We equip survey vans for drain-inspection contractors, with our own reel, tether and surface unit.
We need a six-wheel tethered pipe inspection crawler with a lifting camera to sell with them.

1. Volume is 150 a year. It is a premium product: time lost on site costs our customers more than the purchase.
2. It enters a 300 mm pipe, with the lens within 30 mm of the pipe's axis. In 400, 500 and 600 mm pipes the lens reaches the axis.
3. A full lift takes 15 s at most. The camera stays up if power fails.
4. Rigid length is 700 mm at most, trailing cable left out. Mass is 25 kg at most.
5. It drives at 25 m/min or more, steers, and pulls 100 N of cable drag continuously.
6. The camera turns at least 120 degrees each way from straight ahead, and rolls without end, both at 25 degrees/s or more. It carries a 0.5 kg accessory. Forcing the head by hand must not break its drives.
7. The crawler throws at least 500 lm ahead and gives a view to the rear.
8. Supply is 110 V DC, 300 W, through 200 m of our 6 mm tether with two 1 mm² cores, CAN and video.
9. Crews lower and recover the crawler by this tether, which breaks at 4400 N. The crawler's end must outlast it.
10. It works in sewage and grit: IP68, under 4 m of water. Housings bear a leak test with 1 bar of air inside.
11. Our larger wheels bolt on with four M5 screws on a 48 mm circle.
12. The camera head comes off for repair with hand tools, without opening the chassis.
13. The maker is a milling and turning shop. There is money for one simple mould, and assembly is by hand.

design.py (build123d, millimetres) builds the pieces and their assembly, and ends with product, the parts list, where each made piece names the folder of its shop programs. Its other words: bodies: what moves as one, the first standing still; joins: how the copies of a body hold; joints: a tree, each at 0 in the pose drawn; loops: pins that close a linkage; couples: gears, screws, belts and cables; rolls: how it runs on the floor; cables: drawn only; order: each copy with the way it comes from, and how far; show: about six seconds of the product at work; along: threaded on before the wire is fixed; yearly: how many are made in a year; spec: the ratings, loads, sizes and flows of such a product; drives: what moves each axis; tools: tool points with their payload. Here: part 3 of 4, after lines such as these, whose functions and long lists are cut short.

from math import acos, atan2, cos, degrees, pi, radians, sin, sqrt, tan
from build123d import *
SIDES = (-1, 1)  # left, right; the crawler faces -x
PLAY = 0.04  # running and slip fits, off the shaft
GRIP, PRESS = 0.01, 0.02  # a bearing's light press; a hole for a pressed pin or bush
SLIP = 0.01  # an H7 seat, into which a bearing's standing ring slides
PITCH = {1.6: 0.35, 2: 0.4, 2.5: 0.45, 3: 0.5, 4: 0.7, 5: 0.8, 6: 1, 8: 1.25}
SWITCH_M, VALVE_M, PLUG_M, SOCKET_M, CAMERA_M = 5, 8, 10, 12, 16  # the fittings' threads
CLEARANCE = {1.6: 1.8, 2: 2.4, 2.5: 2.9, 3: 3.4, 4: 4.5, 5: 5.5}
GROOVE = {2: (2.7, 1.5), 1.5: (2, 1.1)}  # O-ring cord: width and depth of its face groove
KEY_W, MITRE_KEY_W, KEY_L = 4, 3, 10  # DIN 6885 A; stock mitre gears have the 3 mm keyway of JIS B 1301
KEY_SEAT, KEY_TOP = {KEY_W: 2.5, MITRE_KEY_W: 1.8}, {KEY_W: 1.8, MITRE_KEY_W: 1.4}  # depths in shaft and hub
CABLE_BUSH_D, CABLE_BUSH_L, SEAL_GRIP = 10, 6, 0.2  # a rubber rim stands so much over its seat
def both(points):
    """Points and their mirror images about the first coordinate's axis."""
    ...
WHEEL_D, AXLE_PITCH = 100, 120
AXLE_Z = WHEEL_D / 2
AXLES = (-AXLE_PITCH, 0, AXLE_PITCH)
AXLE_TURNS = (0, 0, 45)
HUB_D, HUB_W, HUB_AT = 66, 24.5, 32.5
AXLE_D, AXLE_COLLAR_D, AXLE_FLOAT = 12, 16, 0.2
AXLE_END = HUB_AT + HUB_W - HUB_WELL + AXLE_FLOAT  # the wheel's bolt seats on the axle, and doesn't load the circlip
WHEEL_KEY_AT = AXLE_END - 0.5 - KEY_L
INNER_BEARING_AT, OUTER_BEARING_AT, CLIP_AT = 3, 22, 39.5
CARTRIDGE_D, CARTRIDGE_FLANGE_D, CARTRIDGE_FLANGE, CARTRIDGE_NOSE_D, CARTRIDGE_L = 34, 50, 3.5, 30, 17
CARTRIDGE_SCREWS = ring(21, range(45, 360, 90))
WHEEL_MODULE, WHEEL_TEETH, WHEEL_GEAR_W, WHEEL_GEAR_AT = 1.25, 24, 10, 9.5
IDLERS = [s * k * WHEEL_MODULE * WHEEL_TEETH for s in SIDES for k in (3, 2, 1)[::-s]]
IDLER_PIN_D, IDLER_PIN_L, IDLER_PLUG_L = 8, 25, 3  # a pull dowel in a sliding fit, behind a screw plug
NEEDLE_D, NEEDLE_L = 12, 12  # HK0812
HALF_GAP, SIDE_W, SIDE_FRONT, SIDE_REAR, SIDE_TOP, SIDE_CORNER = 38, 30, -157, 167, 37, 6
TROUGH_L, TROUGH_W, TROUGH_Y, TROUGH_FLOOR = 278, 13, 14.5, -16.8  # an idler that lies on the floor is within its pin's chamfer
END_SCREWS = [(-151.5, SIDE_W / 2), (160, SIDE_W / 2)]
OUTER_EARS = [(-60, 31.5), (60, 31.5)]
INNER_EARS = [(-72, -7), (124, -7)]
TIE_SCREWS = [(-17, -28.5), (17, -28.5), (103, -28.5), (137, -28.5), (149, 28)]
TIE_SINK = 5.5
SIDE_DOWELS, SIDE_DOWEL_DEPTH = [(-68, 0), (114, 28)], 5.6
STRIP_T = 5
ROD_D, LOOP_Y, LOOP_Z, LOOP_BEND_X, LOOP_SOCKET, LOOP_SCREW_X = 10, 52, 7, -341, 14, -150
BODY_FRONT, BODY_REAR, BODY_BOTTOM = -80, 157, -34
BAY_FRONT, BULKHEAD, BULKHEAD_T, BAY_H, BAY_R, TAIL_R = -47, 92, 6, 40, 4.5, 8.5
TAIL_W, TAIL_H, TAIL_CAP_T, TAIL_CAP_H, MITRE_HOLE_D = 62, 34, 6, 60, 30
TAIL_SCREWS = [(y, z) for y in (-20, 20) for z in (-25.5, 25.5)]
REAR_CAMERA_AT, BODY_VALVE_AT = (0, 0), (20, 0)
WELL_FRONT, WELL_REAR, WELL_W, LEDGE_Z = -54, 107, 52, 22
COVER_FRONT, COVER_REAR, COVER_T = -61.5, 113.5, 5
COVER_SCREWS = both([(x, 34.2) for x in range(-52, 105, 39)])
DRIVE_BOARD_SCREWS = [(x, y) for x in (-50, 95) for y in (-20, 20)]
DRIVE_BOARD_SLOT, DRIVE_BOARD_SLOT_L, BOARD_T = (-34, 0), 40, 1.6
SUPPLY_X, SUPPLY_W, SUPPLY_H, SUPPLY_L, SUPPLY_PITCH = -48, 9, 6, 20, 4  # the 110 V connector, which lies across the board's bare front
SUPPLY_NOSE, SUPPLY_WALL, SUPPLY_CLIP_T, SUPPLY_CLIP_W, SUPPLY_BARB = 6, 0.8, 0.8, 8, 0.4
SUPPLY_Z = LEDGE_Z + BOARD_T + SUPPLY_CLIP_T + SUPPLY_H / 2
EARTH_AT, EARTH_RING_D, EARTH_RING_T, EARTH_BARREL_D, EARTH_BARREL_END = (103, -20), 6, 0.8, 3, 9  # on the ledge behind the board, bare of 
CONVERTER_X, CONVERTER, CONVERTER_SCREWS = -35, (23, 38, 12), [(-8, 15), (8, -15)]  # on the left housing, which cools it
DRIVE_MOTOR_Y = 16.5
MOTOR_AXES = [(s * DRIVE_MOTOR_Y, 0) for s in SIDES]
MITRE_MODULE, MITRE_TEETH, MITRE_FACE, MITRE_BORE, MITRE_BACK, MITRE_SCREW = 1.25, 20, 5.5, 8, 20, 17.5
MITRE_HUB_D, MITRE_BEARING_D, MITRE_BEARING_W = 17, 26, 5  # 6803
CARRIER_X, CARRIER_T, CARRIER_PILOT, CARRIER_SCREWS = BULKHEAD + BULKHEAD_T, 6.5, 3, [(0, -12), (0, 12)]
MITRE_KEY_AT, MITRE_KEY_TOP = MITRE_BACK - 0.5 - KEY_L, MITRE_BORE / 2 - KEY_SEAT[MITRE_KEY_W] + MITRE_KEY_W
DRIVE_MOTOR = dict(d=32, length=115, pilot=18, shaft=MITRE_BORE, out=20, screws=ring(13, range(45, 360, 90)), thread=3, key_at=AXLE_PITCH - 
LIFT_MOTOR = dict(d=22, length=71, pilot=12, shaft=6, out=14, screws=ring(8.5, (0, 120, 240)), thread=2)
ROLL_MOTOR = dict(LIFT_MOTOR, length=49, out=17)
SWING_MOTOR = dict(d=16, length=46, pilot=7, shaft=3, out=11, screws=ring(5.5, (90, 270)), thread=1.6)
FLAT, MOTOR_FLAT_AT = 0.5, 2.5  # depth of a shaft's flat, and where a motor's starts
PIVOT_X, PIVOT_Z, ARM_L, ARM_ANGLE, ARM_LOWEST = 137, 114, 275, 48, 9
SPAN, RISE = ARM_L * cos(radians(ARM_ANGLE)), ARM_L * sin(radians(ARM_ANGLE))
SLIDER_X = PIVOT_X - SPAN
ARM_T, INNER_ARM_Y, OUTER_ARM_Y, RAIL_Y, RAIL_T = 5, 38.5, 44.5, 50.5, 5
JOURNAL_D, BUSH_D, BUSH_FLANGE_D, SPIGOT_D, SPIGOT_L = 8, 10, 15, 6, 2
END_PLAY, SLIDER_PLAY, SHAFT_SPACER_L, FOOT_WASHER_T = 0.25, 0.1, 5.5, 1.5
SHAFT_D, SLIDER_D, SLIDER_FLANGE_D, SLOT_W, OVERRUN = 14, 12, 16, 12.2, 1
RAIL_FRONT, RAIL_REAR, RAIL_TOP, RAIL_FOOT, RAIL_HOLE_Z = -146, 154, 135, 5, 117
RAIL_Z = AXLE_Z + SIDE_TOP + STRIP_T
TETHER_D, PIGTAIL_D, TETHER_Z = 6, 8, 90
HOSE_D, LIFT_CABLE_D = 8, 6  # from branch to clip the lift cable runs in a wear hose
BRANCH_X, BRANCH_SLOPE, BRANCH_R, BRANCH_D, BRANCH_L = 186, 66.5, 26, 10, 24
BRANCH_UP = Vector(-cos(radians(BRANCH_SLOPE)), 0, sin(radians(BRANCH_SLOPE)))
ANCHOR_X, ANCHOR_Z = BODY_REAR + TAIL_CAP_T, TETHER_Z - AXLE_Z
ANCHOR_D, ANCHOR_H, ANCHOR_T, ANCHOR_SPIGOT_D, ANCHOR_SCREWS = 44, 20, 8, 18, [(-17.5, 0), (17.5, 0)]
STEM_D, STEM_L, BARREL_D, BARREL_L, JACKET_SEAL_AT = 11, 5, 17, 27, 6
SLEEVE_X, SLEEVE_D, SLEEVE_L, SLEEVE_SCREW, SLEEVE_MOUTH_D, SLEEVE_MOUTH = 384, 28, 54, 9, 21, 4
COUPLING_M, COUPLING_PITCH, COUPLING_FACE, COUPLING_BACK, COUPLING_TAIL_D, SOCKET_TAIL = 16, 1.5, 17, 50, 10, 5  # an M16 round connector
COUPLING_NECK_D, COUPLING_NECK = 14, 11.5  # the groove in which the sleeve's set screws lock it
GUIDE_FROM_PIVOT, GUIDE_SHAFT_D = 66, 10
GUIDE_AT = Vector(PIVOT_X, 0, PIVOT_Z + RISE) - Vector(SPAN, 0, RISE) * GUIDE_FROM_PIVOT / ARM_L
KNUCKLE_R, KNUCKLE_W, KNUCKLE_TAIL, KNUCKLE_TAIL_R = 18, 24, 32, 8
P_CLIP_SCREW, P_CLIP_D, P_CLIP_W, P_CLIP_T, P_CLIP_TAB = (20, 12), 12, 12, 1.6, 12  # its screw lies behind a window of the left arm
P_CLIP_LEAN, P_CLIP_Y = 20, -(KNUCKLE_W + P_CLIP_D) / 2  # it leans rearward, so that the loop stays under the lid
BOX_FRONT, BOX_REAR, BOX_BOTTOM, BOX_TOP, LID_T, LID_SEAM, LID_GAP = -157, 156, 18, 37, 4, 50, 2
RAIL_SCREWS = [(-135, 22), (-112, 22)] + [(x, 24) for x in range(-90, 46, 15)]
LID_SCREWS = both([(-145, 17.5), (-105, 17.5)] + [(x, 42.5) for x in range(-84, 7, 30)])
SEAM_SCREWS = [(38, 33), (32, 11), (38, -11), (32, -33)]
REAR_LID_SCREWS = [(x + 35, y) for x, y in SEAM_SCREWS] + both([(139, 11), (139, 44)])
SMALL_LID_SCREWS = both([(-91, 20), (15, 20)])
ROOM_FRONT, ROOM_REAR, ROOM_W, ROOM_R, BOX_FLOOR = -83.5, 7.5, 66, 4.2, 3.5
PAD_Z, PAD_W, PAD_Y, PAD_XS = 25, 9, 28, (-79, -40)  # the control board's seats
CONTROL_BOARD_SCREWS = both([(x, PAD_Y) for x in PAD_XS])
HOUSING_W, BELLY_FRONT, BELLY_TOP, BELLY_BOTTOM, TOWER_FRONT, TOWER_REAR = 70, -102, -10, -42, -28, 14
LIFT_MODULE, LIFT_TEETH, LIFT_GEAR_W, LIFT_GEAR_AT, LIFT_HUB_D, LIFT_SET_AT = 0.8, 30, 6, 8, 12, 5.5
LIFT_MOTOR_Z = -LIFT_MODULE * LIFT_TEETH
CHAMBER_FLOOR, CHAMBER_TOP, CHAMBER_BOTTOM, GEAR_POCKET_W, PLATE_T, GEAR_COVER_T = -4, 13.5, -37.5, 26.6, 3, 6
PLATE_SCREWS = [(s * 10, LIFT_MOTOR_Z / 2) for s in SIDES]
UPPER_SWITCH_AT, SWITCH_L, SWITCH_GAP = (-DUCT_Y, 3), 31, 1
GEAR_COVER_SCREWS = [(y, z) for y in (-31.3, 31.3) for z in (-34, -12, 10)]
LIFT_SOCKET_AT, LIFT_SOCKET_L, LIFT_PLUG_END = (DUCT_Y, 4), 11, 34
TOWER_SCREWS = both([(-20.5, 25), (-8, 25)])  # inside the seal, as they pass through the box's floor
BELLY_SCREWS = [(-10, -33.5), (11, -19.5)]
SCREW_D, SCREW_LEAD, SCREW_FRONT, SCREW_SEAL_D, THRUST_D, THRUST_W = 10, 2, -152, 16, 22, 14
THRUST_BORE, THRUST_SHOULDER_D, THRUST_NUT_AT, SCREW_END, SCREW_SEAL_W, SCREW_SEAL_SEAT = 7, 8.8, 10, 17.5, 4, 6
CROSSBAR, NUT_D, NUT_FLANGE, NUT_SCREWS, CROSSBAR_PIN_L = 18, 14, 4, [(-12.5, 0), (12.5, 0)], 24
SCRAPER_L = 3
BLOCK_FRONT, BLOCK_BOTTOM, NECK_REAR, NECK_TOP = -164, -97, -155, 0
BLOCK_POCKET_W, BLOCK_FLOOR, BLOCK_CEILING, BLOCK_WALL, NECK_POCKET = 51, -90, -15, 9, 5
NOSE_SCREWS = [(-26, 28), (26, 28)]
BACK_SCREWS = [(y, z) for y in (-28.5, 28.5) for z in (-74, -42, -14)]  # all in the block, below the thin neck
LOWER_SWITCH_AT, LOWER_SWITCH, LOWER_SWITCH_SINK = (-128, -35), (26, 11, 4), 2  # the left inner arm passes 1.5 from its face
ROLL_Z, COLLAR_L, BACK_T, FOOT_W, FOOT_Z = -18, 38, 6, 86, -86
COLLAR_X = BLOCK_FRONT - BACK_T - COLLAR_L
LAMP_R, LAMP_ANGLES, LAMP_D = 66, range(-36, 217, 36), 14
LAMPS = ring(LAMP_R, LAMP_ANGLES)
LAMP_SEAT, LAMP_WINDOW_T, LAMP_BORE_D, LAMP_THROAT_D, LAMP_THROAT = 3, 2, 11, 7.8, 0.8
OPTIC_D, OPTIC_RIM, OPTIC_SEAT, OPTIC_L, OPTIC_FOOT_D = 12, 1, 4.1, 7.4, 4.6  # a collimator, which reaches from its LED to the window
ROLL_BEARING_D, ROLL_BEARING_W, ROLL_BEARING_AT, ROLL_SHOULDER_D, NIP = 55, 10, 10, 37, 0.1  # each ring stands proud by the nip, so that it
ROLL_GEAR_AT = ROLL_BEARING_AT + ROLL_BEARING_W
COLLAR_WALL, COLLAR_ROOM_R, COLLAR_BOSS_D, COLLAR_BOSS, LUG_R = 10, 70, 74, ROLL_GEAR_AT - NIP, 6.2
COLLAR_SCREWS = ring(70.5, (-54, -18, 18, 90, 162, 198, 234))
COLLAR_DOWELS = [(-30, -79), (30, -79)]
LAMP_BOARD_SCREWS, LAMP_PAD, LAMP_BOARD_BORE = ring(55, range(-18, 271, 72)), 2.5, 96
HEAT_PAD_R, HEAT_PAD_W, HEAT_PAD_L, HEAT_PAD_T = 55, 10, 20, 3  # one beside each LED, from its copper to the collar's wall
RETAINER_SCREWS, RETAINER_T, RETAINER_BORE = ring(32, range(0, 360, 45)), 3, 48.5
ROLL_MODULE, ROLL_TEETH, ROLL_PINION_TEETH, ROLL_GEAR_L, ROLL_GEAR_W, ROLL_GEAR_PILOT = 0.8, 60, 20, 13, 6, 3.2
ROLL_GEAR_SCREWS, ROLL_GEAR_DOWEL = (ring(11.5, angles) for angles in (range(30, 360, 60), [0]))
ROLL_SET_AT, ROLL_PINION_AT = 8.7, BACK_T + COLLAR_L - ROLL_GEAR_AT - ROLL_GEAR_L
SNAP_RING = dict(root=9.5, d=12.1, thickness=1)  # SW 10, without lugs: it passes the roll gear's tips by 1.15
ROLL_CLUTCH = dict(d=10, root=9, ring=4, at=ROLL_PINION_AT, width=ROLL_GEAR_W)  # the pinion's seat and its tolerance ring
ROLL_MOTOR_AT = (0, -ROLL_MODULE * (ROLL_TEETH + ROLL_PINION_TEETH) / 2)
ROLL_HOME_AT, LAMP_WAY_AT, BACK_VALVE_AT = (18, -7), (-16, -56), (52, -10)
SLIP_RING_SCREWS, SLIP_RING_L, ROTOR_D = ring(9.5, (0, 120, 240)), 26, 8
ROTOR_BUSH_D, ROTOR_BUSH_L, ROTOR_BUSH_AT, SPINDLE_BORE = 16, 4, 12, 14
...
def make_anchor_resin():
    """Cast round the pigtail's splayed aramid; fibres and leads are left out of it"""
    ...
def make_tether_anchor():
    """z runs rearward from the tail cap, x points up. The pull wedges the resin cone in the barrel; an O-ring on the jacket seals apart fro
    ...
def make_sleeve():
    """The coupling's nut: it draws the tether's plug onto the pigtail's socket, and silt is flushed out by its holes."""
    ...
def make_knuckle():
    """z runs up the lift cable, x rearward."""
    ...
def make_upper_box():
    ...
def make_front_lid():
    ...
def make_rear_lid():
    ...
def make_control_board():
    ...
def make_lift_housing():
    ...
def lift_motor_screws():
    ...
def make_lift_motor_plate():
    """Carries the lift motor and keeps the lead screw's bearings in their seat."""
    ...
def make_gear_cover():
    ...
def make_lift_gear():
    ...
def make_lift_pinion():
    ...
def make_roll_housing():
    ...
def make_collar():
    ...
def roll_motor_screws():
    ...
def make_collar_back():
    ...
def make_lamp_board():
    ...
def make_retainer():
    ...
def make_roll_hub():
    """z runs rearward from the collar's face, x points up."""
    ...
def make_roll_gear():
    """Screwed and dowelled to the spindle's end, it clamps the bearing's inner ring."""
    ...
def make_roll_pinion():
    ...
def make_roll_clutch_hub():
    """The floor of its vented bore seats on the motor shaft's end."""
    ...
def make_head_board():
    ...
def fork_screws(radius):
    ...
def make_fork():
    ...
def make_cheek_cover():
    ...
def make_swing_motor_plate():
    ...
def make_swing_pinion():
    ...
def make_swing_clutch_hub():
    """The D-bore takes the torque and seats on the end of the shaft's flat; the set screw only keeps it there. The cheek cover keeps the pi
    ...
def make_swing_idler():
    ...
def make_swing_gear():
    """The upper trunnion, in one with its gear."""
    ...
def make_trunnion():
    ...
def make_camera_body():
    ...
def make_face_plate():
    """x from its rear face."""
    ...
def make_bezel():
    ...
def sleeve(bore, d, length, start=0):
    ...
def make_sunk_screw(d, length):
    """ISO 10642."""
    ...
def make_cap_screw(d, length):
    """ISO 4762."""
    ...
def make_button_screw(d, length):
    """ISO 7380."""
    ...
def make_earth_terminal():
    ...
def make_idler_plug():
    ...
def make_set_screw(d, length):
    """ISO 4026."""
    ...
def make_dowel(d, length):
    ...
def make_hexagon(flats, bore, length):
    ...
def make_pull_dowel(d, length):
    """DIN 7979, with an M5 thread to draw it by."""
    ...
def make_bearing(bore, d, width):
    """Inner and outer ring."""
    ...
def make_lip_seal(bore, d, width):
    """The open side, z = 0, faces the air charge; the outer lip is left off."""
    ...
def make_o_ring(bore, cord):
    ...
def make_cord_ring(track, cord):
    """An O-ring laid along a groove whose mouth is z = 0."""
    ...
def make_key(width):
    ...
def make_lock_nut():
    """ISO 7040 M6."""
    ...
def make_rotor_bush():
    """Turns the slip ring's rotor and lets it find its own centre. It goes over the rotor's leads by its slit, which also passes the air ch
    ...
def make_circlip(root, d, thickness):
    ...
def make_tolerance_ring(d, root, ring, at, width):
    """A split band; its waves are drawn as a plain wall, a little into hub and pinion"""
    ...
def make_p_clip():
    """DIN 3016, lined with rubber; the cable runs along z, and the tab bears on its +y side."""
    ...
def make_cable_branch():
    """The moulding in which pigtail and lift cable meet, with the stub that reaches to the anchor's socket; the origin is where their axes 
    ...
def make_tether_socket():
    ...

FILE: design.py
def make_tether_plug():
    with BuildPart() as part:
        stepped(COUPLING_FACE - 8.5, (11 - PLAY, COUPLING_FACE), (COUPLING_M - COUPLING_PITCH - 0.3, COUPLING_BACK), (COUPLING_TAIL_D, SLEEVE_L), (TETHER_D + 2, SLEEVE_L + 4))
    return part.part


def make_lift_plug():
    """IEC 61076-2-113, M12; z from the panel."""
    with BuildPart() as part:
        stepped(4, (15, 18), (13, 28), (LIFT_CABLE_D + 2, LIFT_PLUG_END))
        holes(spots("-Z", 4), SOCKET_M, LIFT_SOCKET_L - 4)
    return part.part


def supply_key(play=0):
    """The nose's section; one cut corner keys it."""
    u, v = SUPPLY_W / 2 - SUPPLY_WALL + play, SUPPLY_H / 2 - SUPPLY_WALL + play
    return polygon([(-u, -v), (u, -v), (u, v - 1.5), (u - 1.5, v), (-u, v)])


def make_supply_connector():
    """The tether's socket and the converter's shrouded plug, which meet at z = 0; the latch is left off"""
    section = oblong(-SUPPLY_W / 2, SUPPLY_W / 2, -SUPPLY_H / 2, SUPPLY_H / 2)
    with BuildPart() as socket:
        raised(at_z(0), section, -SUPPLY_L / 2)
        raised(at_z(0), supply_key(), SUPPLY_NOSE)
    with BuildPart() as plug:
        raised(at_z(0), section, SUPPLY_L / 2)
        sunk(at_z(0), supply_key(PLAY), SUPPLY_NOSE)
    return socket.part, plug.part


def make_supply_clip():
    u, v, t = SUPPLY_W / 2, SUPPLY_H / 2, SUPPLY_CLIP_T
    side = [(u + t, -v - t), (u + t, v + 1.5), (u + t / 2, v + 1.5), (u - SUPPLY_BARB, v + SUPPLY_BARB), (u, v), (u, -v)]
    with BuildPart() as part:
        raised(at_z(1), polygon(upright(side)), SUPPLY_CLIP_W)
    return part.part


def make_heat_pad():
    with BuildPart() as part:
        raised(at_z(0), oblong(-HEAT_PAD_W / 2, HEAT_PAD_W / 2, -HEAT_PAD_L / 2, HEAT_PAD_L / 2), HEAT_PAD_T)
    return part.part


def make_lamp_lens():
    """Its rim seats on z = 0; the LED shines into the hollow foot."""
    top, foot = LAMP_BORE_D / 2 - 0.1, OPTIC_FOOT_D / 2
    with BuildPart() as part:
        with BuildSketch(Plane.XZ):
            with BuildLine():
                Polyline((top, 0), (0, 0), (0, OPTIC_L), (foot, OPTIC_L))
                ThreePointArc((foot, OPTIC_L), ((top + foot) / 2 + 0.45, OPTIC_L / 2), (top, 0))
            make_face()
        revolve(axis=Axis.Z)
        stepped(-OPTIC_RIM, (OPTIC_D - 0.1, 0), edge=0)
        holes(spots("+Z", OPTIC_L), OPTIC_FOOT_D - 0.6, 2.5)
    return part.part


def make_pivot_bush():
    with BuildPart() as part:
        stepped(-ARM_T, (BUSH_D, 0), (BUSH_FLANGE_D, 0.95), bore=JOURNAL_D + PLAY, edge=0)
    return part.part


def make_gearmotor(d, length, pilot, shaft, out, screws, thread, key_at=None):
    """Case and output shaft, which a collar keeps in it; the face is z = 0, and the shaft's flat or key seat looks along +x."""
    with BuildPart() as case:
        stepped(-length, (d - 2, -0.38 * length), (d, 0), (pilot - PLAY, 1.5), edge=0.3)
        holes(spots("+Z", 1.5), shaft + 0.1, 7)
        holes(spots("+Z", -3.9), shaft + 2.2, 1.6)
        holes(spots("+Z", 0, screws), thread, 5.5)
    with BuildPart() as output:
        stepped(-5, (shaft + 2, -4), (shaft, out), edge=0.3)
        if key_at:
            key_seat(shaft, key_at, width=MITRE_KEY_W)
        else:
            flat(shaft, MOTOR_FLAT_AT, out)
    return case.part, output.part


def make_mitre_gear():
    """The cones' apex is the origin; one tooth, the keyway and the set screw lie on +x."""
    radius, slant = MITRE_MODULE * MITRE_TEETH / 2, sqrt(0.5)
    cone, virtual = radius / slant, MITRE_TEETH / slant
    toe = 1 - MITRE_FACE / cone
    hub, shoulder = (MITRE_HUB_D + GRIP) / 2, MITRE_BACK - MITRE_BEARING_W
    tip = (radius + MITRE_MODULE * slant, radius - MITRE_MODULE * slant)
    gap = lambda r: pi / virtual - involute(MITRE_MODULE, virtual, r) + 0.003
    flank = [(r * cos(gap(r)) - cone, r * sin(gap(r))) for r in (cone + k * MITRE_MODULE for k in (-1.25, -0.8, -0.4, 0, 0.5, 1.3))]
    with BuildPart() as space:
        for k in (toe - 0.1, 1.1):
            with BuildSketch(Plane((k * radius, 0, k * radius), (1, 0, -1), (1, 0, 1))):
                add(polygon([(k * u, k * v) for u, v in symmetric(flank)]))
        loft(ruled=True)
    with BuildPart() as part:
        turned([(0, 9.6), (sum(tip) * toe - 9.6, 9.6), (tip[0] * toe, tip[1] * toe), tip, (2 * radius - 14.5, 14.5),
                (hub + 1, 14.5), (hub + 1, shoulder), (hub, shoulder), (hub, MITRE_BACK), (0, MITRE_BACK)])
        with PolarLocations(0, MITRE_TEETH, 180 / MITRE_TEETH):
            add(space.part, mode=Mode.SUBTRACT)
        holes(spots("+Z", MITRE_BACK), MITRE_BORE + PLAY / 2, MITRE_BACK)
        keyway(MITRE_BORE, 0, MITRE_BACK, MITRE_KEY_W)
        holes(spots("+X", hub, [(0, MITRE_SCREW)]), 3, hub)
    return part.part


def make_lead_screw():
    """z runs rearward from the gear chamber's floor; the thread stops short of the seal's land."""
    with BuildPart() as part:
        stepped(SCREW_FRONT - CHAMBER_FLOOR, (SCREW_D, -THRUST_W), (THRUST_BORE - SLIP, -0.2), (6, SCREW_END))
        ramp(SCREW_D, THRUST_SHOULDER_D, -THRUST_W)
        flat(6, LIFT_SET_AT - 2, 4)
    return part.part


def make_lead_nut():
    with BuildPart() as part:
        raised(at_z(0), oblong(-18, 18, -8.5, 8.5, 8), -NUT_FLANGE)
        stepped(-NUT_FLANGE - SCRAPER_L, (NUT_D + 2, -1), (NUT_D - PLAY, CROSSBAR - SCRAPER_L), edge=0.3)
        holes(spots("-Z", -NUT_FLANGE - SCRAPER_L), NUT_D, SCRAPER_L)
        holes(spots("-Z", -NUT_FLANGE), SCREW_D + 0.1, NUT_FLANGE + CROSSBAR)
        countersunk(spots("-Z", -NUT_FLANGE, NUT_SCREWS), 3, NUT_FLANGE)
    return part.part


def make_slip_ring():
    """Stator and rotor; the flange bears on z = 0 and the capsule reaches to -z."""
    with BuildPart() as stator:
        stepped(-SLIP_RING_L, (12.5, 0), (24, 1.5), edge=0)
        holes(spots("+Z", 1.5, SLIP_RING_SCREWS), CLEARANCE[2], 1.5)
        holes(spots("-Z", -SLIP_RING_L), ROTOR_D + 0.1, 4)
    return stator.part, sleeve(4.5, ROTOR_D, 15, -SLIP_RING_L - 11.5)


def make_fitting(thread, reach, *steps, bore=0):
    """A valve, socket or sensor that is screwed into z = 0."""
    with BuildPart() as part:
        stepped(-reach, (thread, 0), *steps, bore=bore, edge=0.3)
    return part.part


def make_block(length, width, height, radius, screws=()):
    with BuildPart() as part:
        with BuildSketch():
            RectangleRounded(length, width, radius)
        extrude(amount=height)
        if screws:
            holes(spots("+Z", height, screws), CLEARANCE[3], height)
    return part.part

def make_zoom_module():
    with BuildPart() as part:
        raised(at_x(0), oblong(-MODULE / 2, MODULE / 2, -MODULE / 2, MODULE / 2, 5), MODULE_L)
        raised(at_x(0), oblong(-23, 23, -3.5, 3.5, 1), 3)
        with BuildSketch(at_x(0)):
            Circle(MODULE_SNOUT / 2)
        extrude(amount=-FACE_T - LENS_NECK + 1)
        holes(spots("-X", 1 - FACE_T - LENS_NECK), MODULE_SNOUT - 3, 4)
        holes(spots("+X", 3, MODULE_SCREWS), CLEARANCE[2], 3)
    return part.part


# Frames that place the pieces

CHASSIS = Pos(0, 0, AXLE_Z)
BOX = Pos(0, 0, PIVOT_Z + RISE)
COLLAR = BOX * Pos(COLLAR_X, 0, ROLL_Z)
COLLAR_BACK = COLLAR * Pos(COLLAR_L, 0, 0)
SPINDLE = COLLAR * spots("+X", 0)[0]
FORK = COLLAR * Pos(SWING_X, 0, 0)
CHEEKS = [FORK * Rot(180, 0, 0), FORK]
FACE = FORK * Pos(HEAD_FRONT, 0, 0)
LEAD_SCREW = BOX * spots("+X", CHAMBER_FLOOR)[0]
LIFT_DRIVE = BOX * spots("+X", CHAMBER_FLOOR, [(0, LIFT_MOTOR_Z)])[0]
ROLL_DRIVE = COLLAR_BACK * Location(Plane((BACK_T, *ROLL_MOTOR_AT), (0, 0, -1), (-1, 0, 0)))
SWING_DRIVE = FORK * Pos(SWING_MOTOR_X, 0, SWING_PLATE_Z)
LIFT_ROTOR = LIFT_DRIVE * Rot(0, 0, 5.5 * 360 / LIFT_TEETH)
ROLL_ROTOR = ROLL_DRIVE * Rot(0, 0, 3.5 * 360 / ROLL_PINION_TEETH)
SWING_ROTOR = SWING_DRIVE * Rot(0, 0, 180 / SWING_PINION_TEETH)
DRIVES = [CHASSIS * place for place in spots("+X", BULKHEAD, MOTOR_AXES)]
KNUCKLE = Location(Plane(GUIDE_AT, (BRANCH_UP.Z, 0, -BRANCH_UP.X), BRANCH_UP))
P_CLIP = KNUCKLE * Pos(P_CLIP_SCREW[0], P_CLIP_Y, P_CLIP_SCREW[1]) * Rot(0, P_CLIP_LEAN, 0) * Pos(P_CLIP_TAB, 0, 0)
LIFT_SOCKET = BOX * spots("+X", TOWER_REAR + GEAR_COVER_T, [LIFT_SOCKET_AT])[0]
ANCHOR = spots("+X", ANCHOR_X, [(0, TETHER_Z)])[0]
SUPPLY = CHASSIS * Pos(SUPPLY_X, 0, SUPPLY_Z) * Location(at_y(0))
BRANCH = Pos(BRANCH_X, 0, TETHER_Z)
SLEEVE = spots("+X", SLEEVE_X, [(0, TETHER_Z)])[0]
OUTWARD = {-1: "-Y", 1: "+Y"}


def station(side, x, turn=0):
    """An axle's or idler's place, with z outward from the side housing's inner face."""
    return CHASSIS * spots(OUTWARD[side], side * HALF_GAP, [(x, 0)])[0] * Rot(0, 0, turn)


def lifted(places, z):
    return [p * Pos(0, 0, z) for p in places]


def on(frames, places):
    return [f * p for f in (frames if isinstance(frames, list) else [frames]) for p in places]


def on_both_sides(level, points):
    return [p for s in SIDES for p in spots(OUTWARD[s], s * level, points)]


def set_screw_on(frames, radius, z, length):
    """A set screw on a frame's +x side whose tip bears at that radius."""
    return on(frames, spots("+X", radius + length, [(0, z)]))


SEATS = [station(s, x) for s in SIDES for x in AXLES]
WHEELS = [station(s, x, turn) for s in SIDES for x, turn in zip(AXLES, AXLE_TURNS)]
FREE_WHEELS, DRIVEN_WHEELS = WHEELS[:2] + WHEELS[3:5], WHEELS[2::3]
IDLER_SEATS = [station(s, x, x / (WHEEL_MODULE * WHEEL_TEETH) % 2 * 180 / WHEEL_TEETH) for s in SIDES for x in IDLERS]
AXLE_MITRES, MOTOR_MITRES = lifted(DRIVEN_WHEELS, DRIVE_MOTOR_Y - HALF_GAP), on(CHASSIS, spots("-X", AXLE_PITCH, MOTOR_AXES))
MITRES = AXLE_MITRES + MOTOR_MITRES
OUTER_ARMS = [Location(Plane((PIVOT_X, s * OUTER_ARM_Y, PIVOT_Z), (-SPAN, 0, RISE), (0, s, 0))) for s in SIDES]
INNER_ARMS = [Location(Plane((SLIDER_X, s * INNER_ARM_Y, PIVOT_Z), (SPAN, 0, RISE), (0, s, 0))) for s in SIDES]
CENTRE_PIVOT = (PIVOT_X - SPAN / 2, PIVOT_Z + RISE / 2)

if __name__ == "__main__":
    cartridge, axle, drive_axle, axle_gear, idler_gear = make_cartridge(), make_axle(False), make_axle(True), make_axle_gear(), make_idler_gear()
    wheel_hub, tyre, wheel_bolt, top_strip, mitre_gear, key = make_wheel_hub(), make_tyre(), make_wheel_bolt(), make_top_strip(), make_mitre_gear(), make_key(KEY_W)
    outer_arm, inner_arm, centre_pin, slider_pin, slider, pivot_bush = make_outer_arm(), make_inner_arm(), make_centre_pin(), make_slider_pin(), make_slider(), make_pivot_bush()
    cheek_cover, swing_idler, switch, mitre_bearing = make_cheek_cover(), make_swing_idler(), sleeve(0, SWITCH_M, SWITCH_L), make_bearing(MITRE_HUB_D, MITRE_BEARING_D, MITRE_BEARING_W)
    inner_bearing, outer_bearing, thrust_bearing = make_bearing(AXLE_D, 21, 5), make_bearing(AXLE_D, 28, 8), make_bearing(THRUST_BORE, THRUST_D, THRUST_W / 2)
    roll_bearing, swing_bearing, slip_ring = make_bearing(SPINDLE_D, ROLL_BEARING_D, ROLL_BEARING_W), make_bearing(SWING_BEARING_BORE, SWING_BEARING_D, SWING_BEARING_W), make_slip_ring()
    drive_motor, lift_motor, roll_motor, swing_motor = (make_gearmotor(**sizes) for sizes in (DRIVE_MOTOR, LIFT_MOTOR, ROLL_MOTOR, SWING_MOTOR))
    valve, grommet, supply = make_fitting(VALVE_M, 5, (11, 3), (8, 8), (10, 16)), sleeve(6, CABLE_BUSH_D + 2 * SEAL_GRIP, CABLE_BUSH_L), make_supply_connector()

    def copies(places, piece):
        return [place * piece for place in places]

    assembly = Compound(children=[
        CHASSIS * make_centre_body(),  # Centre body-1
        CHASSIS * Pos(0, -HALF_GAP, 0) * make_side_housing(-1),  # Left housing-1
        CHASSIS * Pos(0, HALF_GAP, 0) * make_side_housing(1),  # Right housing-1
        *copies(on(CHASSIS, on_both_sides(HALF_GAP, CENTRE)), make_cord_ring(bay_track(), 2)),  # Bay seal
        *copies(on(CHASSIS, on_both_sides(HALF_GAP - 5, SIDE_DOWELS)), make_dowel(4, 10)),  # Housing dowel
        *copies(on(CHASSIS, on_both_sides(HALF_GAP + SIDE_W - TIE_SINK, TIE_SCREWS)), make_cap_screw(5, 35)),  # Tie screw
        *copies(lifted(IDLER_SEATS, WHEEL_GEAR_AT), idler_gear),  # Idler gear
        *copies(lifted(IDLER_SEATS, TROUGH_Y - NEEDLE_L / 2), sleeve(IDLER_PIN_D + PLAY, NEEDLE_D, NEEDLE_L)),  # Idler bearing
        *copies(lifted(IDLER_SEATS, SIDE_W - IDLER_PLUG_L - IDLER_PIN_L), make_pull_dowel(IDLER_PIN_D, IDLER_PIN_L)),  # Idler pin
        *copies(lifted(IDLER_SEATS, SIDE_W), make_idler_plug()),  # Idler plug
        *copies(FREE_WHEELS, axle),  # Axle
        *copies(DRIVEN_WHEELS, drive_axle),  # Drive axle
        *copies(lifted(WHEELS, WHEEL_GEAR_AT), axle_gear),  # Axle gear
        *copies(on(WHEELS, [Pos(AXLE_D / 2 - KEY_SEAT[KEY_W], 0, WHEEL_GEAR_AT + WHEEL_GEAR_W - KEY_L - 0.5)]), key),  # Gear key
        *copies(lifted(WHEELS, INNER_BEARING_AT), inner_bearing[0]),  # Inner bearing cone
        *copies(lifted(SEATS, INNER_BEARING_AT), inner_bearing[1]),  # Inner bearing cup
        *copies(lifted(WHEELS, OUTER_BEARING_AT), outer_bearing[0]),  # Outer bearing cone
        *copies(lifted(SEATS, OUTER_BEARING_AT), outer_bearing[1]),  # Outer bearing cup
        *copies(lifted(SEATS, OUTER_BEARING_AT), cartridge),  # Cartridge
        *copies(lifted(SEATS, OUTER_BEARING_AT + 4), make_o_ring(31, 1.5)),  # Cartridge seal
        *copies(lifted(SEATS, SIDE_W + 0.5), make_lip_seal(AXLE_D, 24, 7)),  # Axle seal
        *copies(on(SEATS, spots("+Z", SIDE_W + CARTRIDGE_FLANGE, CARTRIDGE_SCREWS)), make_sunk_screw(3, 8)),  # Cartridge screw
        *copies(lifted(WHEELS, CLIP_AT), make_circlip(11.5, 16, 1)),  # Axle clip
        *copies(on(WHEELS, [Pos(AXLE_D / 2 - KEY_SEAT[KEY_W], 0, WHEEL_KEY_AT)]), key),  # Wheel key
        *copies(lifted(WHEELS, HUB_AT), wheel_hub),  # Wheel hub
        *copies(lifted(WHEELS, HUB_AT), tyre),  # Tyre
        *copies(lifted(FREE_WHEELS, AXLE_END), wheel_bolt),  # Wheel bolt
        *copies(lifted(DRIVEN_WHEELS, AXLE_END), sleeve(5.3, 20, 1.5)),  # Wheel washer
        *copies(lifted(DRIVEN_WHEELS, AXLE_END + 1.5), make_button_screw(5, 12)),  # Wheel screw
        *copies(DRIVES, drive_motor[0]),  # Drive motor
        *copies(DRIVES, drive_motor[1]),  # Drive motor shaft
        *copies(on(CHASSIS, drive_motor_screws()), make_sunk_screw(3, 10)),  # Drive motor screw
        *copies(MITRES, mitre_gear),  # Mitre gear
        *copies(on(MITRES, [Pos(MITRE_KEY_TOP - MITRE_KEY_W, 0, MITRE_KEY_AT)]), make_key(MITRE_KEY_W)),  # Mitre key
        *copies(set_screw_on(AXLE_MITRES, MITRE_KEY_TOP, MITRE_SCREW, 3), make_set_screw(3, 3)),  # Mitre screw
        CHASSIS * make_pinion_carrier(),  # Pinion carrier-1
        *copies(on(CHASSIS, spots("+X", CARRIER_X + CARRIER_T, CARRIER_SCREWS)), make_sunk_screw(3, 12)),  # Carrier screw
        *copies(lifted(MOTOR_MITRES, MITRE_BACK - MITRE_BEARING_W), mitre_bearing[0]),  # Pinion bearing cone
        *copies(lifted(MOTOR_MITRES, MITRE_BACK - MITRE_BEARING_W), mitre_bearing[1]),  # Pinion bearing cup
        CHASSIS * Location(at_y(CONVERTER[2] - HALF_GAP)) * Pos(CONVERTER_X, 0) * make_block(*CONVERTER, 3, CONVERTER_SCREWS),  # Converter-1
        *copies(on(CHASSIS, spots("+Y", CONVERTER[2] - HALF_GAP, shifted(CONVERTER_SCREWS, CONVERTER_X))), make_cap_screw(3, 16)),  # Converter screw
        CHASSIS * Pos(BODY_REAR, 0, 0) * make_tail_cap(),  # Tail cap-1
        CHASSIS * Location(at_x(BODY_REAR)) * make_cord_ring(tail_track(), 2),  # Tail seal-1
        *copies(on(CHASSIS, spots("+X", BODY_REAR + TAIL_CAP_T, TAIL_SCREWS)), make_sunk_screw(3, 12)),  # Tail screw
        CHASSIS * spots("+X", BODY_REAR + TAIL_CAP_T, [REAR_CAMERA_AT])[0] * make_fitting(CAMERA_M, 24, (22, 5)),  # Rear camera-1
        CHASSIS * spots("+X", BODY_REAR + TAIL_CAP_T, [BODY_VALVE_AT])[0] * valve,  # Fill valve-1
        CHASSIS * Pos(0, 0, LEDGE_Z) * make_drive_board(),  # Drive board-1
        *copies(on(CHASSIS, spots("+Z", LEDGE_Z + BOARD_T, DRIVE_BOARD_SCREWS)), make_button_screw(3, 6)),  # Drive board screw
        SUPPLY * supply[0],  # Supply socket-1
        SUPPLY * supply[1],  # Supply plug-1
        SUPPLY * make_supply_clip(),  # Supply clip-1
        CHASSIS * Pos(*EARTH_AT, LEDGE_Z) * make_earth_terminal(),  # Earth terminal-1
        CHASSIS * Pos(*EARTH_AT, LEDGE_Z + EARTH_RING_T) * make_button_screw(3, 5),  # Earth screw-1
        CHASSIS * Pos(0, 0, SIDE_TOP) * make_body_cover(),  # Body cover-1
        CHASSIS * Pos(0, 0, SIDE_TOP) * make_cord_ring(well_track(), 2),  # Cover seal-1
        *copies(on(CHASSIS, spots("+Z", SIDE_TOP + COVER_T, COVER_SCREWS)), make_sunk_screw(3, 10)),  # Cover screw
        ANCHOR * make_tether_anchor(),  # Tether anchor-1
        ANCHOR * Pos(0, 0, -TAIL_CAP_T / 2) * make_o_ring(15, 1.5),  # Anchor seal-1
        ANCHOR * Pos(0, 0, JACKET_SEAL_AT) * make_o_ring(7.5, 1.5),  # Jacket seal-1
        ANCHOR * make_anchor_resin(),  # Anchor resin-1
        *copies(spots("+X", ANCHOR_X + ANCHOR_T, shifted(ANCHOR_SCREWS, 0, TETHER_Z)), make_cap_screw(5, 25)),  # Anchor screw
        BRANCH * make_cable_branch(),  # Cable branch-1
        Pos(LOOP_BEND_X, 0, AXLE_Z + LOOP_Z) * make_front_loop(),  # Front loop-1
        *copies(on(CHASSIS, on_both_sides(LOOP_Y + ROD_D / 2 + 10, [(LOOP_SCREW_X, LOOP_Z)])), make_set_screw(5, 10)),  # Loop screw
        *copies([CHASSIS * Pos(0, s * HALF_GAP, SIDE_TOP) * Rot(0, 0, 90 - 90 * s) for s in SIDES], make_cord_ring(trough_track(), 2)),  # Trough seal
        *copies([CHASSIS * Pos(0, s * HALF_GAP, SIDE_TOP + STRIP_T / 2) * Rot(90 - 90 * s, 0, 0) for s in SIDES], top_strip),  # Top strip
        Pos(0, -HALF_GAP, RAIL_Z) * make_lower_rail(-1),  # Left lower rail-1
        Pos(0, HALF_GAP, RAIL_Z) * make_lower_rail(1),  # Right lower rail-1
        *copies(spots("+Z", RAIL_Z + RAIL_FOOT, both(shifted(END_SCREWS + OUTER_EARS + INNER_EARS, 0, HALF_GAP))), make_sunk_screw(4, 16)),  # Strip screw
        spots("+Y", 0, [(PIVOT_X, PIVOT_Z)])[0] * make_pivot_shaft(OUTER_ARM_Y),  # Lower shaft-1
        spots("+Y", 0, [(PIVOT_X, PIVOT_Z + RISE)])[0] * make_pivot_shaft(INNER_ARM_Y),  # Upper shaft-1
        *copies(on_both_sides(RAIL_Y + RAIL_T, [(PIVOT_X, PIVOT_Z), (PIVOT_X, PIVOT_Z + RISE)]), make_sunk_screw(4, 12)),  # Shaft screw
        *copies(on_both_sides(RAIL_Y - SHAFT_SPACER_L, [(PIVOT_X, PIVOT_Z + RISE)]), sleeve(JOURNAL_D + 0.2, SHAFT_D, SHAFT_SPACER_L)),  # Shaft spacer
        *copies(OUTER_ARMS, outer_arm),  # Outer arm
        *copies(on(OUTER_ARMS, spots("+Z", ARM_T) + spots("-Z", 0, [(ARM_L, 0)])), pivot_bush),  # Outer bush
        *copies(on_both_sides(INNER_ARM_Y - END_PLAY, [CENTRE_PIVOT]), centre_pin),  # Centre pin
        *copies(on_both_sides(OUTER_ARM_Y + ARM_T, [CENTRE_PIVOT]), make_sunk_screw(4, 12)),  # Centre screw
        *copies(INNER_ARMS, inner_arm),  # Inner arm
        *copies(on(INNER_ARMS, spots("+Z", ARM_T, [(ARM_L / 2, 0), (ARM_L, 0)])), pivot_bush),  # Inner bush
        *copies(lifted(INNER_ARMS, ARM_T), slider_pin),  # Slider pin
        *copies(on(INNER_ARMS, spots("-Z", 0)), make_sunk_screw(4, 8)),  # Slider screw
        *copies(on_both_sides(RAIL_Y - 1, [(SLIDER_X, PIVOT_Z), (SLIDER_X, PIVOT_Z + RISE)]), slider),  # Slider
        *copies(on_both_sides(RAIL_Y + RAIL_T + END_PLAY, [(SLIDER_X, PIVOT_Z)]), sleeve(4.3, SLIDER_FLANGE_D, FOOT_WASHER_T)),  # Slider washer
        *copies(on_both_sides(RAIL_Y + RAIL_T + END_PLAY + FOOT_WASHER_T, [(SLIDER_X, PIVOT_Z)]), make_button_screw(4, 8)),  # Slider washer screw
        KNUCKLE * spots("+Y", 0)[0] * make_guide_shaft(),  # Guide shaft-1
        *copies(on(KNUCKLE, on_both_sides(INNER_ARM_Y + ARM_T, CENTRE)), make_sunk_screw(4, 12)),  # Guide shaft screw
        KNUCKLE * make_knuckle(),  # Knuckle-1
        KNUCKLE * spots("-X", (PLAY - GUIDE_SHAFT_D) / 2 - 12)[0] * make_set_screw(5, 12),  # Knuckle screw-1
        P_CLIP * make_p_clip(),  # Cable clip-1
        KNUCKLE * spots("-Y", -KNUCKLE_W / 2 - P_CLIP_T, [P_CLIP_SCREW])[0] * make_button_screw(4, 8),  # Clip screw-1
        SLEEVE * make_tether_socket(),  # Tether socket-1
        SLEEVE * make_tether_plug(),  # Tether plug-1
        SLEEVE * make_sleeve(),  # Sleeve-1
        *copies(on(SLEEVE, on_both_sides(COUPLING_NECK_D / 2 + 6, [(0, SLEEVE_SCREW)])), make_set_screw(4, 6)),  # Sleeve screw
        COLLAR_BACK * spots("+X", 0, [LAMP_WAY_AT])[0] * grommet,  # Cable grommet-1
        BOX * Pos(SLIDER_X, 0, 0) * make_crossbar(),  # Crossbar-1
        *copies(on(BOX, on_both_sides(RAIL_Y + RAIL_T - CROSSBAR_PIN_L, [(SLIDER_X, 0)])), make_pull_dowel(JOURNAL_D, CROSSBAR_PIN_L)),  # Crossbar pin
        BOX * Location(at_x(SLIDER_X - CROSSBAR / 2)) * make_lead_nut(),  # Lead nut-1
        *copies(on(BOX, spots("-X", SLIDER_X - CROSSBAR / 2 - NUT_FLANGE, NUT_SCREWS)), make_sunk_screw(3, 10)),  # Nut screw
        *copies([BOX * Location(at_x(SLIDER_X + x - SCRAPER_L)) for x in (-CROSSBAR / 2 - NUT_FLANGE, CROSSBAR / 2)], sleeve(SCREW_D - SEAL_GRIP, NUT_D + SEAL_GRIP, SCRAPER_L)),  # Scraper
        BOX * make_upper_box(),  # Upper box-1
        BOX * Pos(0, -RAIL_Y, 0) * make_upper_rail(-1),  # Left upper rail-1
        BOX * Pos(0, RAIL_Y, 0) * make_upper_rail(1),  # Right upper rail-1
        *copies(on(BOX, on_both_sides(RAIL_Y + RAIL_T, RAIL_SCREWS)), make_sunk_screw(3, 10)),  # Rail screw
        BOX * Pos(0, 0, BOX_TOP) * make_front_lid(),  # Front lid-1
        BOX * Pos(0, 0, BOX_TOP) * make_rear_lid(),  # Rear lid-1
        BOX * Pos(0, 0, BOX_TOP) * make_cord_ring(room_track(), 2),  # Lid seal-1
        *copies(on(BOX, spots("+Z", BOX_TOP + LID_T, LID_SCREWS)), make_sunk_screw(4, 10)),  # Lid screw
        *copies(on(BOX, spots("+Z", BOX_TOP + LID_T, SEAM_SCREWS + REAR_LID_SCREWS[:4])), make_sunk_screw(3, 10)),  # Seam screw
        *copies(on(BOX, spots("+Z", BOX_TOP + LID_T, REAR_LID_SCREWS[4:])), make_sunk_screw(3, 10)),  # Rear lid screw
        *copies(on(BOX, spots("+Z", BOX_TOP + LID_T, SMALL_LID_SCREWS)), make_sunk_screw(3, 10)),  # Small lid screw
        BOX * Pos(0, 0, PAD_Z) * make_control_board(),  # Control board-1
        *copies(on(BOX, spots("+Z", PAD_Z + BOARD_T, CONTROL_BOARD_SCREWS)), make_button_screw(3, 5)),  # Control board screw
        BOX * make_lift_housing(),  # Lift housing-1
        BOX * Pos(0, 0, BOX_BOTTOM) * make_cord_ring(tower_track(), 1.5),  # Tower seal-1
        *copies(on(BOX, spots("+Z", BOX_BOTTOM + BOX_FLOOR, TOWER_SCREWS)), make_sunk_screw(4, 10)),  # Tower screw
        LEAD_SCREW * make_lead_screw(),  # Lead screw-1
        *copies([LEAD_SCREW * Pos(0, 0, -k * THRUST_W / 2) for k in (2, 1)], thrust_bearing[0]),  # Thrust bearing cone
        *copies([LEAD_SCREW * Pos(0, 0, -k * THRUST_W / 2) for k in (2, 1)], thrust_bearing[1]),  # Thrust bearing cup
        LEAD_SCREW * Pos(0, 0, SCREW_SEAL_W - SCREW_SEAL_SEAT - THRUST_W) * Rot(180, 0, 0) * make_lip_seal(SCREW_D, SCREW_SEAL_D, SCREW_SEAL_W),  # Screw seal-1
        LEAD_SCREW * make_lift_gear(),  # Lift gear-1
        LEAD_SCREW * Pos(0, 0, THRUST_NUT_AT) * make_lock_nut(),  # Thrust nut-1
        BOX * make_lift_motor_plate(),  # Lift motor plate-1
        *copies(on(BOX, spots("+X", CHAMBER_FLOOR + PLATE_T, PLATE_SCREWS)), make_cap_screw(3, 8)),  # Plate screw
        LIFT_DRIVE * lift_motor[0],  # Lift motor-1
        LIFT_ROTOR * lift_motor[1],  # Lift motor shaft-1
        *copies(on(BOX, lift_motor_screws()), make_cap_screw(2, 6)),  # Lift motor screw
        LIFT_ROTOR * make_lift_pinion(),  # Lift pinion-1
        *copies(set_screw_on([LEAD_SCREW, LIFT_ROTOR], LIFT_MOTOR["shaft"] / 2 - FLAT, LIFT_SET_AT, 3), make_set_screw(3, 3)),  # Lift gear screw
        BOX * spots("+X", SLIDER_X + CROSSBAR / 2 + OVERRUN + SWITCH_GAP / 2, [UPPER_SWITCH_AT])[0] * switch,  # Proximity switch-1
        BOX * Pos(TOWER_REAR, 0, 0) * make_gear_cover(),  # Gear cover-1
        BOX * Location(at_x(TOWER_REAR)) * make_cord_ring(chamber_track(), 1.5),  # Chamber seal-1
        *copies(on(BOX, spots("+X", TOWER_REAR + GEAR_COVER_T, GEAR_COVER_SCREWS)), make_sunk_screw(3, 12)),  # Gear cover screw
        LIFT_SOCKET * make_fitting(SOCKET_M, GEAR_COVER_T, (16, 3), (SOCKET_M, LIFT_SOCKET_L)),  # Lift socket-1
        LIFT_SOCKET * make_lift_plug(),  # Lift plug-1
        BOX * make_roll_housing(),  # Roll housing-1
        BOX * Location(ahead(BELLY_FRONT)) * make_cord_ring(belly_track(), 1.5),  # Belly seal-1
        *copies(on(BOX, spots("-X", BELLY_FRONT - BLOCK_WALL, BELLY_SCREWS)), make_cap_screw(3, 16)),  # Belly screw
        *copies(on(BOX, spots("-X", BLOCK_FRONT, NOSE_SCREWS)), make_sunk_screw(4, 16)),  # Nose screw
        BOX * spots("-Y", LOWER_SWITCH_SINK - HOUSING_W / 2, [LOWER_SWITCH_AT])[0] * make_block(*LOWER_SWITCH, 2),  # Flat switch-1
        COLLAR_BACK * make_collar_back(),  # Collar back-1
        BOX * Location(ahead(BLOCK_FRONT)) * make_cord_ring(block_track(), 1.5),  # Block seal-1
        *copies(on(BOX, spots("-X", BLOCK_FRONT - BACK_T, BACK_SCREWS)), make_sunk_screw(3, 12)),  # Back screw
        ROLL_DRIVE * roll_motor[0],  # Roll motor-1
        ROLL_ROTOR * roll_motor[1],  # Roll motor shaft-1
        *copies(on(COLLAR_BACK, roll_motor_screws()), make_cap_screw(2, 10)),  # Roll motor screw
        ROLL_ROTOR * make_roll_pinion(),  # Roll pinion-1
        ROLL_ROTOR * make_roll_clutch_hub(),  # Roll clutch hub-1
        ROLL_ROTOR * make_tolerance_ring(**ROLL_CLUTCH),  # Roll clutch ring-1
        ROLL_ROTOR * Pos(0, 0, ROLL_PINION_AT + ROLL_GEAR_W + 0.1) * make_circlip(**SNAP_RING),  # Roll clutch clip-1
        *copies(set_screw_on(ROLL_ROTOR, ROLL_MOTOR["shaft"] / 2 - FLAT, ROLL_SET_AT, 3), make_set_screw(3, 3)),  # Roll pinion screw
        COLLAR_BACK * Location(at_x(BACK_T)) * slip_ring[0],  # Slip ring-1
        COLLAR_BACK * Location(at_x(BACK_T)) * slip_ring[1],  # Slip ring rotor-1
        *copies(on(COLLAR_BACK, spots("+X", BACK_T + 1.5, SLIP_RING_SCREWS)), make_cap_screw(2, 6)),  # Slip ring screw
        COLLAR * spots("+X", ROLL_GEAR_AT + ROLL_GEAR_L + SWITCH_GAP, [ROLL_HOME_AT])[0] * switch,  # Proximity switch-2
        *copies(on(BOX, spots("-X", TOWER_FRONT, [UPPER_SWITCH_AT])) + on(COLLAR_BACK, spots("+X", BACK_T, [ROLL_HOME_AT])), make_hexagon(8, SWITCH_M, 2.5)),  # Switch nut
        COLLAR_BACK * spots("+X", BACK_T, [BACK_VALVE_AT])[0] * valve,  # Fill valve-2
        COLLAR * make_collar(),  # Collar-1
        COLLAR * Location(at_x(COLLAR_L)) * make_cord_ring(collar_track(), 1.5),  # Collar seal-1
        *copies(on(COLLAR, spots("+X", COLLAR_L - 5, COLLAR_DOWELS)), make_dowel(4, 10)),  # Collar dowel
        *copies(on(COLLAR_BACK, spots("+X", BACK_T, COLLAR_SCREWS)), make_sunk_screw(3, 12)),  # Collar screw

        *copies(on(COLLAR, spots("-X", LAMP_SEAT, LAMPS)), sleeve(0, LAMP_D - 0.1, LAMP_WINDOW_T)),  # Lamp window
        *copies(on(COLLAR, spots("+X", OPTIC_SEAT, LAMPS)), make_lamp_lens()),  # Lamp lens
        *copies([COLLAR * Location(at_x(COLLAR_WALL)) * Rot(0, 0, a) * Pos(HEAT_PAD_R, 0, 0) for a in LAMP_ANGLES], make_heat_pad()),  # Thermal pad
        COLLAR * Location(ahead(COLLAR_WALL + LAMP_PAD + BOARD_T)) * make_lamp_board(),  # Lamp board-1
        *copies(on(COLLAR, spots("+X", COLLAR_WALL + LAMP_PAD + BOARD_T, LAMP_BOARD_SCREWS)), make_button_screw(3, 6)),  # Lamp board screw
        SPINDLE * Pos(0, 0, ROLL_SEAL_AT + ROLL_SEAL_W) * Rot(180, 0, 0) * make_lip_seal(SEAL_TRACK_D, ROLL_SEAL_D, ROLL_SEAL_W),  # Roll seal-1
        SPINDLE * Pos(0, 0, ROLL_BEARING_AT) * roll_bearing[0],  # Roll bearing cone-1
        SPINDLE * Pos(0, 0, ROLL_BEARING_AT) * roll_bearing[1],  # Roll bearing cup-1
        COLLAR * Location(at_x(ROLL_GEAR_AT)) * make_retainer(),  # Retainer-1
        *copies(on(COLLAR, spots("+X", ROLL_GEAR_AT + RETAINER_T, RETAINER_SCREWS)), make_sunk_screw(3, 10)),  # Retainer screw
        SPINDLE * make_roll_hub(),  # Roll hub-1
        SPINDLE * Pos(0, 0, ROTOR_BUSH_AT) * make_rotor_bush(),  # Rotor bush-1
        SPINDLE * Pos(0, 0, ROLL_GEAR_AT) * make_roll_gear(),  # Roll gear-1
        SPINDLE * spots("+Z", SPINDLE_L - 5, ROLL_GEAR_DOWEL)[0] * make_dowel(3, 10),  # Roll gear dowel-1
        *copies(on(SPINDLE, spots("+Z", ROLL_GEAR_AT + ROLL_GEAR_L, ROLL_GEAR_SCREWS)), make_cap_screw(3, 16)),  # Roll gear screw
        SPINDLE * Pos(0, 0, ROLL_TIP + ROLL_NOSE_SEAL) * make_o_ring(63, 1.5),  # Hub seal-1
        COLLAR * Location(ahead(ROLL_TIP + ROLL_CUP - HEAD_SPACER_L)) * make_head_board(),  # Head board-1
        *copies(on(COLLAR, spots("-X", ROLL_TIP + ROLL_CUP, HEAD_BOARD_SCREWS)), sleeve(3.2, 6, HEAD_SPACER_L)),  # Head board spacer
        *copies(on(COLLAR, spots("-X", ROLL_TIP + ROLL_CUP - HEAD_SPACER_L - BOARD_T, HEAD_BOARD_SCREWS)), make_button_screw(3, 10)),  # Head board screw
        FORK * make_fork(),  # Fork-1
        *copies(on(FORK, fork_screws(FORK_ROUND_D / 2 - FORK_SCREW_SINK)), make_sunk_screw(3, 16)),  # Fork screw
        *copies(lifted(CHEEKS, FORK_TOP), cheek_cover),  # Cheek cover
        *copies(lifted(CHEEKS, FORK_TOP), make_cord_ring(cheek_track(), 1.5)),  # Cheek seal
        *copies(on(CHEEKS, spots("+Z", FORK_TOP + CHEEK_COVER_T - 2, CHEEK_SCREWS)), make_cap_screw(2.5, 6)),  # Cheek screw
        SWING_DRIVE * make_swing_motor_plate(),  # Swing motor plate-1
        *copies(on(SWING_DRIVE, spots("+Z", SWING_PLATE_T, both([(0, SWING_PLATE_SCREW_Y)]))), make_cap_screw(2.5, 6)),  # Swing plate screw
        SWING_DRIVE * swing_motor[0],  # Swing motor-1
        SWING_ROTOR * swing_motor[1],  # Swing motor shaft-1
        *copies(on(SWING_DRIVE, spots("+Z", SWING_PLATE_T, SWING_MOTOR["screws"])), make_cap_screw(1.6, 5)),  # Swing motor screw
        SWING_ROTOR * make_swing_pinion(),  # Swing pinion-1
        SWING_ROTOR * make_swing_clutch_hub(),  # Swing clutch hub-1
        SWING_ROTOR * make_tolerance_ring(**SWING_CLUTCH),  # Swing clutch ring-1
        *copies(set_screw_on(SWING_ROTOR, SWING_MOTOR["shaft"] / 2 - FLAT, SWING_SET_AT, 3), make_set_screw(2, 3)),  # Swing pinion screw
        *copies([FORK * Pos(x, 0, SWING_GEAR_Z) * Rot(0, 0, turn) for x, turn in zip(SWING_IDLERS, (180 / SWING_IDLER_TEETH, 0))], swing_idler),  # Swing idler
        *copies([FORK * Pos(x, 0, CHEEK_FLOOR - 5) for x in SWING_IDLERS], make_dowel(4, 10)),  # Swing idler pin
        FORK * Pos(STOP_R, 0, 0.2 - CHEEK_FLOOR) * make_dowel(3, 10),  # Stop pin-1
        FORK * Pos(*SWING_HOME_AT, -CHEEK_FLOOR) * sleeve(0, HALL_D, HALL_L),  # Hall switch-1
        FORK * Pos(*SWING_HOME_AT, -HEAD_H / 2) * sleeve(0, HALL_D, MAGNET_T),  # Home magnet-1
        *copies(lifted(CHEEKS, SWING_BEARING_AT), swing_bearing[0]),  # Swing bearing cone
        *copies(lifted(CHEEKS, SWING_BEARING_AT), swing_bearing[1]),  # Swing bearing cup
        CHEEKS[0] * make_trunnion(),  # Trunnion-1
        CHEEKS[1] * Rot(0, 0, -90) * make_swing_gear(),  # Swing gear-1
        *copies(on(CHEEKS, spots("-Z", TRUNNION_SEAL_AT + TRUNNION_SEAL_W)), make_lip_seal(TRUNNION_TRACK_D, TRUNNION_SEAL_D, TRUNNION_SEAL_W)),  # Trunnion seal
        *copies(lifted(CHEEKS, TRUNNION_NOSE_SEAL), make_o_ring(12, 1)),  # Nose seal
        *copies([set_screw_on(FORK * Rot(0, 0, -90), TRUNNION_D / 2 - sink, s * TRUNNION_SCREW_Z, 4)[0] for s, sink in zip(SIDES, (PLAY / 2, FLAT))], make_set_screw(3, 4)),  # Trunnion screw
        FORK * make_camera_body(),  # Camera body-1
        FACE * make_face_plate(),  # Face plate-1
        FACE * Location(ahead(0)) * make_cord_ring(mouth_track(), 1.5),  # Face seal-1
        *copies(on(FACE, spots("-X", 2.5 - FACE_T, FACE_SCREWS)), make_cap_screw(2.5, 8)),  # Face screw
        FACE * make_zoom_module(),  # Zoom module-1
        *copies(on(FACE, spots("+X", 3, MODULE_SCREWS)), make_cap_screw(2, 6)),  # Module screw
        *copies(on(FACE, spots("-X", 8 - FACE_T - LENS_NECK, HEAD_LAMPS)), sleeve(0, HEAD_LAMP_D, 8)),  # Head lamp
        FACE * spots("-X", GROOVE[1.5][1] / 2 - FACE_T - LENS_NECK)[0] * make_o_ring(21, 1.5),  # Lens seal-1
        FACE * spots("-X", -FACE_T - LENS_NECK - LENS_FLOAT)[0] * sleeve(0, LENS_D, LENS_T),  # Lens window-1
        FACE * spots("-X", -FACE_T)[0] * make_bezel(),  # Bezel-1
        *copies(on(FACE, spots("-X", BEZEL_SINK - FACE_T - BEZEL_L, BEZEL_SCREWS)), make_cap_screw(BEZEL_M, 10)),  # Bezel screw
    ])


# The product

ALUMINIUM, HARD_ALUMINIUM, STAINLESS, FREE_STAINLESS = "aluminium 6061-T6", "aluminium 7075-T6", "stainless steel 304", "stainless steel 303"
BEARING_STEEL, SPRING_STAINLESS = "bearing steel 100Cr6", "stainless spring steel 301"
SILVER, SLATE, DARK, BLACK = "#c9c8c8 anodised aluminium", "#8a8791 anodised aluminium", "#55524e anodised aluminium", "#2a2a2c anodised aluminium"


def made(material, finish, *names):
    return {name: {"folder": name.lower().replace(" ", "_"), "material": material, "finish": finish} for name in names}


def bought(what, *names, **more):
    return {name: {"bought": what, **more} for name in names}


def screws(what, *names, finish="stainless steel"):
    return bought(what, *names, material=STAINLESS, finish=finish)


def rubber(what, *names):
    return bought(what, *names, material="rubber NBR", finish="black rubber")


def thread(male, d, pitch, start, end, x=0, y=0):
    return {"male": male, "d": d, "pitch": pitch, "from": [x, y, start], "to": [x, y, end]}


def gearmotor(name, what, sizes, grams):
    face = [thread(False, sizes["thread"], PITCH[sizes["thread"]], 0, -5.5, x, y) for x, y in sizes["screws"]]
    return {**bought(what, name, finish="steel", grams=grams, threads=face), **bought(what, name + " shaft", material="steel C45", finish="steel")}


LEAD_SCREW_SET = "lead screw Tr10x2, stainless, end machined, with bronze flange nut"

# Every screw gets thread-locker; idler plugs, valves, lift socket, rear camera, upper switch and stop pin are set in sealant.
pieces = {
    **made(ALUMINIUM, SLATE, "Centre body", "Left housing", "Right housing", "Body cover", "Tail cap", "Cartridge", "Pinion carrier"),
    **made(ALUMINIUM, BLACK, "Top strip", "Knuckle"),
    **made(ALUMINIUM, SILVER, "Left lower rail", "Right lower rail", "Left upper rail", "Right upper rail", "Upper box", "Front lid", "Rear lid"),
    **made(ALUMINIUM, SILVER, "Lift housing", "Lift motor plate", "Gear cover", "Roll housing", "Collar", "Collar back"),
    **made(ALUMINIUM, DARK, "Fork", "Cheek cover", "Camera body", "Face plate"),
    **made(ALUMINIUM, SLATE, "Bezel"),
    **made(HARD_ALUMINIUM, DARK, "Roll hub"),
    **made(HARD_ALUMINIUM, SILVER, "Outer arm", "Inner arm"),
    **made("stainless steel 420", "stainless steel", "Axle", "Drive axle"),
    **made(FREE_STAINLESS, "stainless steel", "Wheel hub", "Wheel bolt", "Lower shaft", "Upper shaft", "Guide shaft", "Centre pin", "Slider pin"),
    **made(FREE_STAINLESS, "stainless steel", "Crossbar", "Tether anchor", "Sleeve", "Swing gear", "Swing pinion", "Swing clutch hub", "Trunnion"),
    **made(STAINLESS, "stainless steel", "Front loop", "Retainer", "Swing motor plate"),
    **made("alloy steel 42CrMo4", "blackened steel", "Axle gear", "Idler gear", "Lift gear", "Lift pinion", "Roll gear", "Roll pinion", "Roll clutch hub"),
    **made("phosphor bronze", "bronze", "Slider", "Swing idler"),
    **made("rubber NBR", "#4a4848 rubber", "Tyre"),
    **made("FR4", "green", "Drive board", "Control board", "Head board"),
    **made("FR4", "black", "Lamp board"),
    **gearmotor("Drive motor", "DC gear motor 32 mm, 24 V 60 W, 50:1, with encoder", DRIVE_MOTOR, 520),
    **gearmotor("Lift motor", "DC gear motor 22 mm, 24 V 20 W, 35:1, with encoder", LIFT_MOTOR, 165),
    **gearmotor("Roll motor", "DC gear motor 22 mm, 24 V 3 W, 370:1, with encoder", ROLL_MOTOR, 95),
    **gearmotor("Swing motor", "DC gear motor 16 mm, 24 V 2 W, 560:1, with encoder", SWING_MOTOR, 42),
    **bought("mitre gear module 1.25, 20 teeth, case-hardened, bore 8 with keyway, hub ground to 17", "Mitre gear", material="case-hardening steel 16MnCr5", finish="blackened steel", grams=24,
             threads=[{"male": False, "d": 3, "pitch": PITCH[3], "from": [MITRE_HUB_D / 2, 0, MITRE_SCREW], "to": [MITRE_BORE / 2 + KEY_TOP[MITRE_KEY_W], 0, MITRE_SCREW]}]),
    **bought(LEAD_SCREW_SET, "Lead screw", material=STAINLESS, finish="stainless steel", grams=82, threads=[thread(True, 6, PITCH[6], THRUST_NUT_AT - 1.5, SCREW_END)]),
    **bought(LEAD_SCREW_SET, "Lead nut", material="phosphor bronze", finish="bronze", grams=27),
    **bought("BEARING 6801", "Inner bearing cone", "Inner bearing cup"),
    **bought("BEARING 6001", "Outer bearing cone", "Outer bearing cup"),
    **bought("BEARING 6803", "Pinion bearing cone", "Pinion bearing cup"),
    **bought("angular contact ball bearing 727, 7x22x7, 25 degrees, matched pair", "Thrust bearing cone", "Thrust bearing cup", material=BEARING_STEEL, finish="steel"),
    **bought("crossed roller bearing 30x55x10, preloaded, static moment 175 N m", "Roll bearing cone", "Roll bearing cup", material=BEARING_STEEL, finish="steel"),
